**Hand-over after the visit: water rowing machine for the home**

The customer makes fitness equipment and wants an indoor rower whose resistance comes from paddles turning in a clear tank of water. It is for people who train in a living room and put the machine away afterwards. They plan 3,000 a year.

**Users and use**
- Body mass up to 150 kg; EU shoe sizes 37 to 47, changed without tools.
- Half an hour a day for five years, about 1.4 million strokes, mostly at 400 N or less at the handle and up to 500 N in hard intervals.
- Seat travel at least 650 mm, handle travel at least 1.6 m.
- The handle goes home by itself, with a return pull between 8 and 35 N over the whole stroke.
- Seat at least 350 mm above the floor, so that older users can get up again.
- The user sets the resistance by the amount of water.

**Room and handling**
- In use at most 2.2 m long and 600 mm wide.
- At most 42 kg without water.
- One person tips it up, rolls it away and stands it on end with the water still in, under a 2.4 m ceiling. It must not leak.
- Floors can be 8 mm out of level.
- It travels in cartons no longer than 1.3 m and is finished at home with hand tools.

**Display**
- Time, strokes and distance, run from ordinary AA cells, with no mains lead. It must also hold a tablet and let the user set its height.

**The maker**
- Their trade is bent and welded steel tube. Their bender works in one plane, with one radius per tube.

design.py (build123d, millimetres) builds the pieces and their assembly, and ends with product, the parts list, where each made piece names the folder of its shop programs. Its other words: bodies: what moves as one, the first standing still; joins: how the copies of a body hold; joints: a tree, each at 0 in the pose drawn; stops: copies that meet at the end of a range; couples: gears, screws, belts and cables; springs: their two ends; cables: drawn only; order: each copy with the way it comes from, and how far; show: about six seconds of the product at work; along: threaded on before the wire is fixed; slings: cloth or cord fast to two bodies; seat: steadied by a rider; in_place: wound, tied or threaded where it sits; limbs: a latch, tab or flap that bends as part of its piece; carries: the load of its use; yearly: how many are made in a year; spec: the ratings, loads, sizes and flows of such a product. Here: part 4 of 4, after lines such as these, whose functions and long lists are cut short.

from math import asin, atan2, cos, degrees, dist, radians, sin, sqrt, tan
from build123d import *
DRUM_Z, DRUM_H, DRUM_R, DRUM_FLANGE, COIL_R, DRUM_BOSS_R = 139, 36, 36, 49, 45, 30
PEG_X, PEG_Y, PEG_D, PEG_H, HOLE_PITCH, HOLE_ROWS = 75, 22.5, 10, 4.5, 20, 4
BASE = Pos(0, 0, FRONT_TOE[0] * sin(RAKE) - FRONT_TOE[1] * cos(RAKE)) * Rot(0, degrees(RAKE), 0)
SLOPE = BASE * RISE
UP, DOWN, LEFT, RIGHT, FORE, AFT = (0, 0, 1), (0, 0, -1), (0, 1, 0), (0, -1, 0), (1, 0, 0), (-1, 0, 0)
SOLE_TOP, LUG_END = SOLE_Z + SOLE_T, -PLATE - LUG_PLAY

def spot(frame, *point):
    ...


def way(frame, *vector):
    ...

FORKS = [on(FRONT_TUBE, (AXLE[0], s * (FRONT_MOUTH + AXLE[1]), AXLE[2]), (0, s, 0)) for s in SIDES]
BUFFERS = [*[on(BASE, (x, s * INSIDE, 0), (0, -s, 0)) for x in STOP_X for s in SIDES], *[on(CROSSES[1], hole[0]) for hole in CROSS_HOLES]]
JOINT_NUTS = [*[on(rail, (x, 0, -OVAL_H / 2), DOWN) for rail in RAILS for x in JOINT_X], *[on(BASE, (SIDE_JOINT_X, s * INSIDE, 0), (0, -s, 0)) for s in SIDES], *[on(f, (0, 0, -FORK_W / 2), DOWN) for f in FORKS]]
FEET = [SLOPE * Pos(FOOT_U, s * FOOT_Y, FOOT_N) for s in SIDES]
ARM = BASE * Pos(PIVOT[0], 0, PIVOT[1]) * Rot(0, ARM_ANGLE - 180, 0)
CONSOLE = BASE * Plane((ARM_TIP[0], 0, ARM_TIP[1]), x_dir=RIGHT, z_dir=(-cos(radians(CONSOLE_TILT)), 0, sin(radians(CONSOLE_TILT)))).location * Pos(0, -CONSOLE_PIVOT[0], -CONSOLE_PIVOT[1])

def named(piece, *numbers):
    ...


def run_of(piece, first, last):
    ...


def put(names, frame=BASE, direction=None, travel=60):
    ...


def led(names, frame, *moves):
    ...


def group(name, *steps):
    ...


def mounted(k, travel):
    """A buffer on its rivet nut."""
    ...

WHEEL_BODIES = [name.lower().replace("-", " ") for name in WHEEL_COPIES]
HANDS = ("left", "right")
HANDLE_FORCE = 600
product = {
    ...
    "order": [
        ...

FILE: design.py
        *[step for k, (hand, out) in enumerate(zip(HANDS, (LEFT, RIGHT)), 1) for step in (
            put(f"{hand.title()} front cap-1", BASE, out, 100), put(f"Transport wheel-{k}", BASE, FORE), put(f"Wheel axle-{k}", BASE, out), put(f"Joint washer-{k + 6}", FORKS[k - 1], DOWN),
            put(f"Button screw-{k + 6}", FORKS[k - 1], DOWN), put(f"Pan screw-{k}", BASE, DOWN), put(f"Front sole-{k}", BASE, DOWN),
            group(f"{hand} footrest", put(f"Heel keeper-{k}"), led(f"Heel support-{k}", SLOPE, (0, 0, PEG_H + 0.1), (-86, 0, 0), (0, 0, -PEG_H), (-120, 0, 0))), put(f"@{hand} footrest", SLOPE, UP),
            put(named("Keeper screw", 2 * k - 1, 2 * k), SLOPE, UP), put(named("Keeper nut", 2 * k - 1, 2 * k), SLOPE, DOWN, 12),
            put(named("Heel washer", 2 * k - 1, 2 * k), SLOPE, DOWN, 8), put(named("Heel screw", 2 * k - 1, 2 * k), SLOPE, DOWN, 12),
            put(f"Foot strap-{k}") | {"in_place": "threaded"}, put([f"Buckle-{k}", f"Pull ring-{k}"]) | {"along": f"Foot strap-{k}"},
            group(f"{hand} rail", put(f"{hand.title()} rail-1"), put(f"Spigot-{k}", BASE, FORE, 170), put(f"Running strip-{k}", BASE, UP), put(f"Screw cover-{k + 2}", BASE, UP), put(f"Strip washer-{k + 2}", BASE, UP),
                  put(f"Tube screw-{k + 2}", BASE, UP), put(named("Rivet nut", k, k + 2), BUFFERS[k - 1], UP), *mounted(k + 2, 60)),
            put(f"@{hand} rail", BASE, AFT, 100), put(named("Long sleeve bolt", 2 * k - 1, 2 * k), BASE, UP, 65), put(f"Short sleeve bolt-{k}", BASE, out),
            put(named("Joint washer", 2 * k - 1, 2 * k), BASE, DOWN), put(named("Button screw", 2 * k - 1, 2 * k), BASE, DOWN),
            put(f"Joint washer-{k + 4}", JOINT_NUTS[k + 3], UP), put(f"Button screw-{k + 4}", JOINT_NUTS[k + 3], UP))],
        group("cushion", put("Seat board-1"), put(run_of("Tee nut", 1, 4), BASE, UP), put("Seat-1", BASE, UP)),
        group("carriage", put(run_of("Cross spacer", 1, 3)), *[step for k, out in enumerate((LEFT, RIGHT)) for step in (
            put(f"Inner plate-{k + 1}", BASE, out), put(named("Side spacer", 2 * k + 2, 2 * k + 6, 2 * k + 10), BASE, out), put([f"@{body}" for body in WHEEL_BODIES[k:6:2]], BASE, out),
            put(named("Side spacer", 2 * k + 1, 2 * k + 5, 2 * k + 9), BASE, out), put(f"Outer plate-{k + 1}", BASE, out), put([*named("Axle bolt", k + 1, k + 3), f"Lower bolt-{k + 1}"], BASE, out, 70))],
              put("@cushion", BASE, UP), put(run_of("Button screw", 9, 12), BASE, DOWN, 200)),
        put("@carriage", BASE, AFT, 900), put(run_of("Rail plug", 1, 2), BASE, AFT), put(named("Screw cover", 1, 2), BASE, UP), put(named("Strip washer", 1, 2), BASE, UP), put(named("Tube screw", 1, 2), BASE, UP),
        *mounted(1, 30), *mounted(2, 30),
        group("stand", put("Stand head-1"), put("Stand plate-1", BASE, LEFT), put("Stand plate-2", BASE, RIGHT), put("Stand leg-1", BASE, DOWN), put("Rear foot tube-1", BASE, DOWN),
              *[step for k, (hand, out) in enumerate(zip(HANDS, (LEFT, RIGHT)), 1) for step in (
                  put(f"{hand.title()} rear cap-1", BASE, out, 80), group(f"{hand} thumbwheel", put(f"Thumbwheel-{k}"), put(f"Levelling nut-{k}", BASE, DOWN)), put(f"@{hand} thumbwheel", BASE, out),
                  group(f"{hand} pad", put(f"Levelling bolt-{k}"), put(f"Levelling pad-{k}", BASE, DOWN)), put(f"@{hand} pad", BASE, DOWN), put(f"Pan screw-{5 - k}", BASE, DOWN))]),
        put(named("Rail sleeve", 1, 2), BASE, RIGHT, 35), put(named("Rail sleeve", 3, 4), BASE, LEFT, 35), put("@stand", BASE, AFT, 150),
        *[step for k, out in ((1, LEFT), (3, RIGHT)) for step in (put(named("Stand washer", k, k + 1), BASE, out), put(named("Stand bolt", k, k + 1), BASE, out))],
        group("arm", put("Arm tube-1"), put("Arm eye-1", ARM, AFT), put("Arm eye-2", ARM, FORE), put([*named("Pivot bush", 1, 3), *run_of("Grommet", 1, 2)], BASE, LEFT), put(named("Pivot bush", 2, 4), BASE, RIGHT)),
        led("@arm", BASE, (-60, 0, 0), (0, 0, 60)), put("Clamp knob-1", BASE, RIGHT, 80),
        group("console", put("Console front-1"), put("Tablet ledge-1", CONSOLE, UP), put(["Display-1", "Circuit board-1"], CONSOLE, DOWN), put(run_of("Display screw", 1, 4), CONSOLE, DOWN),
              group("console back", put("Console back-1"), put("Grommet-3", CONSOLE, DOWN), put("Cable tie-1", CONSOLE, UP), put("Battery holder-1", CONSOLE, DOWN)), put("@console back", CONSOLE, DOWN),
              put(run_of("Console screw", 1, 4), CONSOLE, DOWN), put(run_of("Cell", 1, 2), CONSOLE, DOWN),
              put(["Battery door-1", "Console plate-1"], CONSOLE, DOWN), put([*run_of("Console screw", 5, 6), *run_of("Pan screw", 5, 8)], CONSOLE, DOWN, 80)),
        put("@console", CONSOLE, UP), put("Tilt washer-1", BASE, LEFT), *[put(f"Disc spring-{k}", BASE, LEFT) for k in (1, 2, 3)], put("Tilt bolt-1", BASE, LEFT, 70),
        put("Tilt washer-2", BASE, RIGHT), *[put(f"Disc spring-{k}", BASE, RIGHT) for k in (4, 5, 6)], put("Cap nut-1", BASE, RIGHT), put("Lead coupler-1", BASE, DOWN, 20), put("Lead coupler-2", BASE, LEFT),
    ],
    "show": [
        {"move": {"seat": 150}, "seconds": 0.8},
        {"move": {"seat": -400, "handle": 1000}, "seconds": 1.3},
        {"move": {"seat": 150, "handle": 0, "impeller": 2400}, "seconds": 1.6},
        {"move": {"seat": -400, "handle": 1000}, "seconds": 1.3},
        {"move": {"seat": 0, "handle": 0, "impeller": 4680}, "seconds": 1.6},
    ],
    "carries": [{"on": ["Seat-1"], "newtons": 1670}],
    "seat": "Seat-1",
    "spec": {"size": [1975, 560, None], "grams": 38000, "volts": 3,
             "loads": [{"on": "Heel support-1", "newtons": 400, "way": way(SLOPE, *DOWN), "at": spot(FEET[0], -80, 0, SOLE_TOP)},
                       {"on": "Heel keeper-1", "newtons": 400, "way": way(SLOPE, *DOWN)},
                       {"on": "Pulley-1", "newtons": 2 * HANDLE_FORCE, "way": AFT}, {"joint": "drum", "newton_metres": HANDLE_FORCE * COIL_R / 1000}]},
}
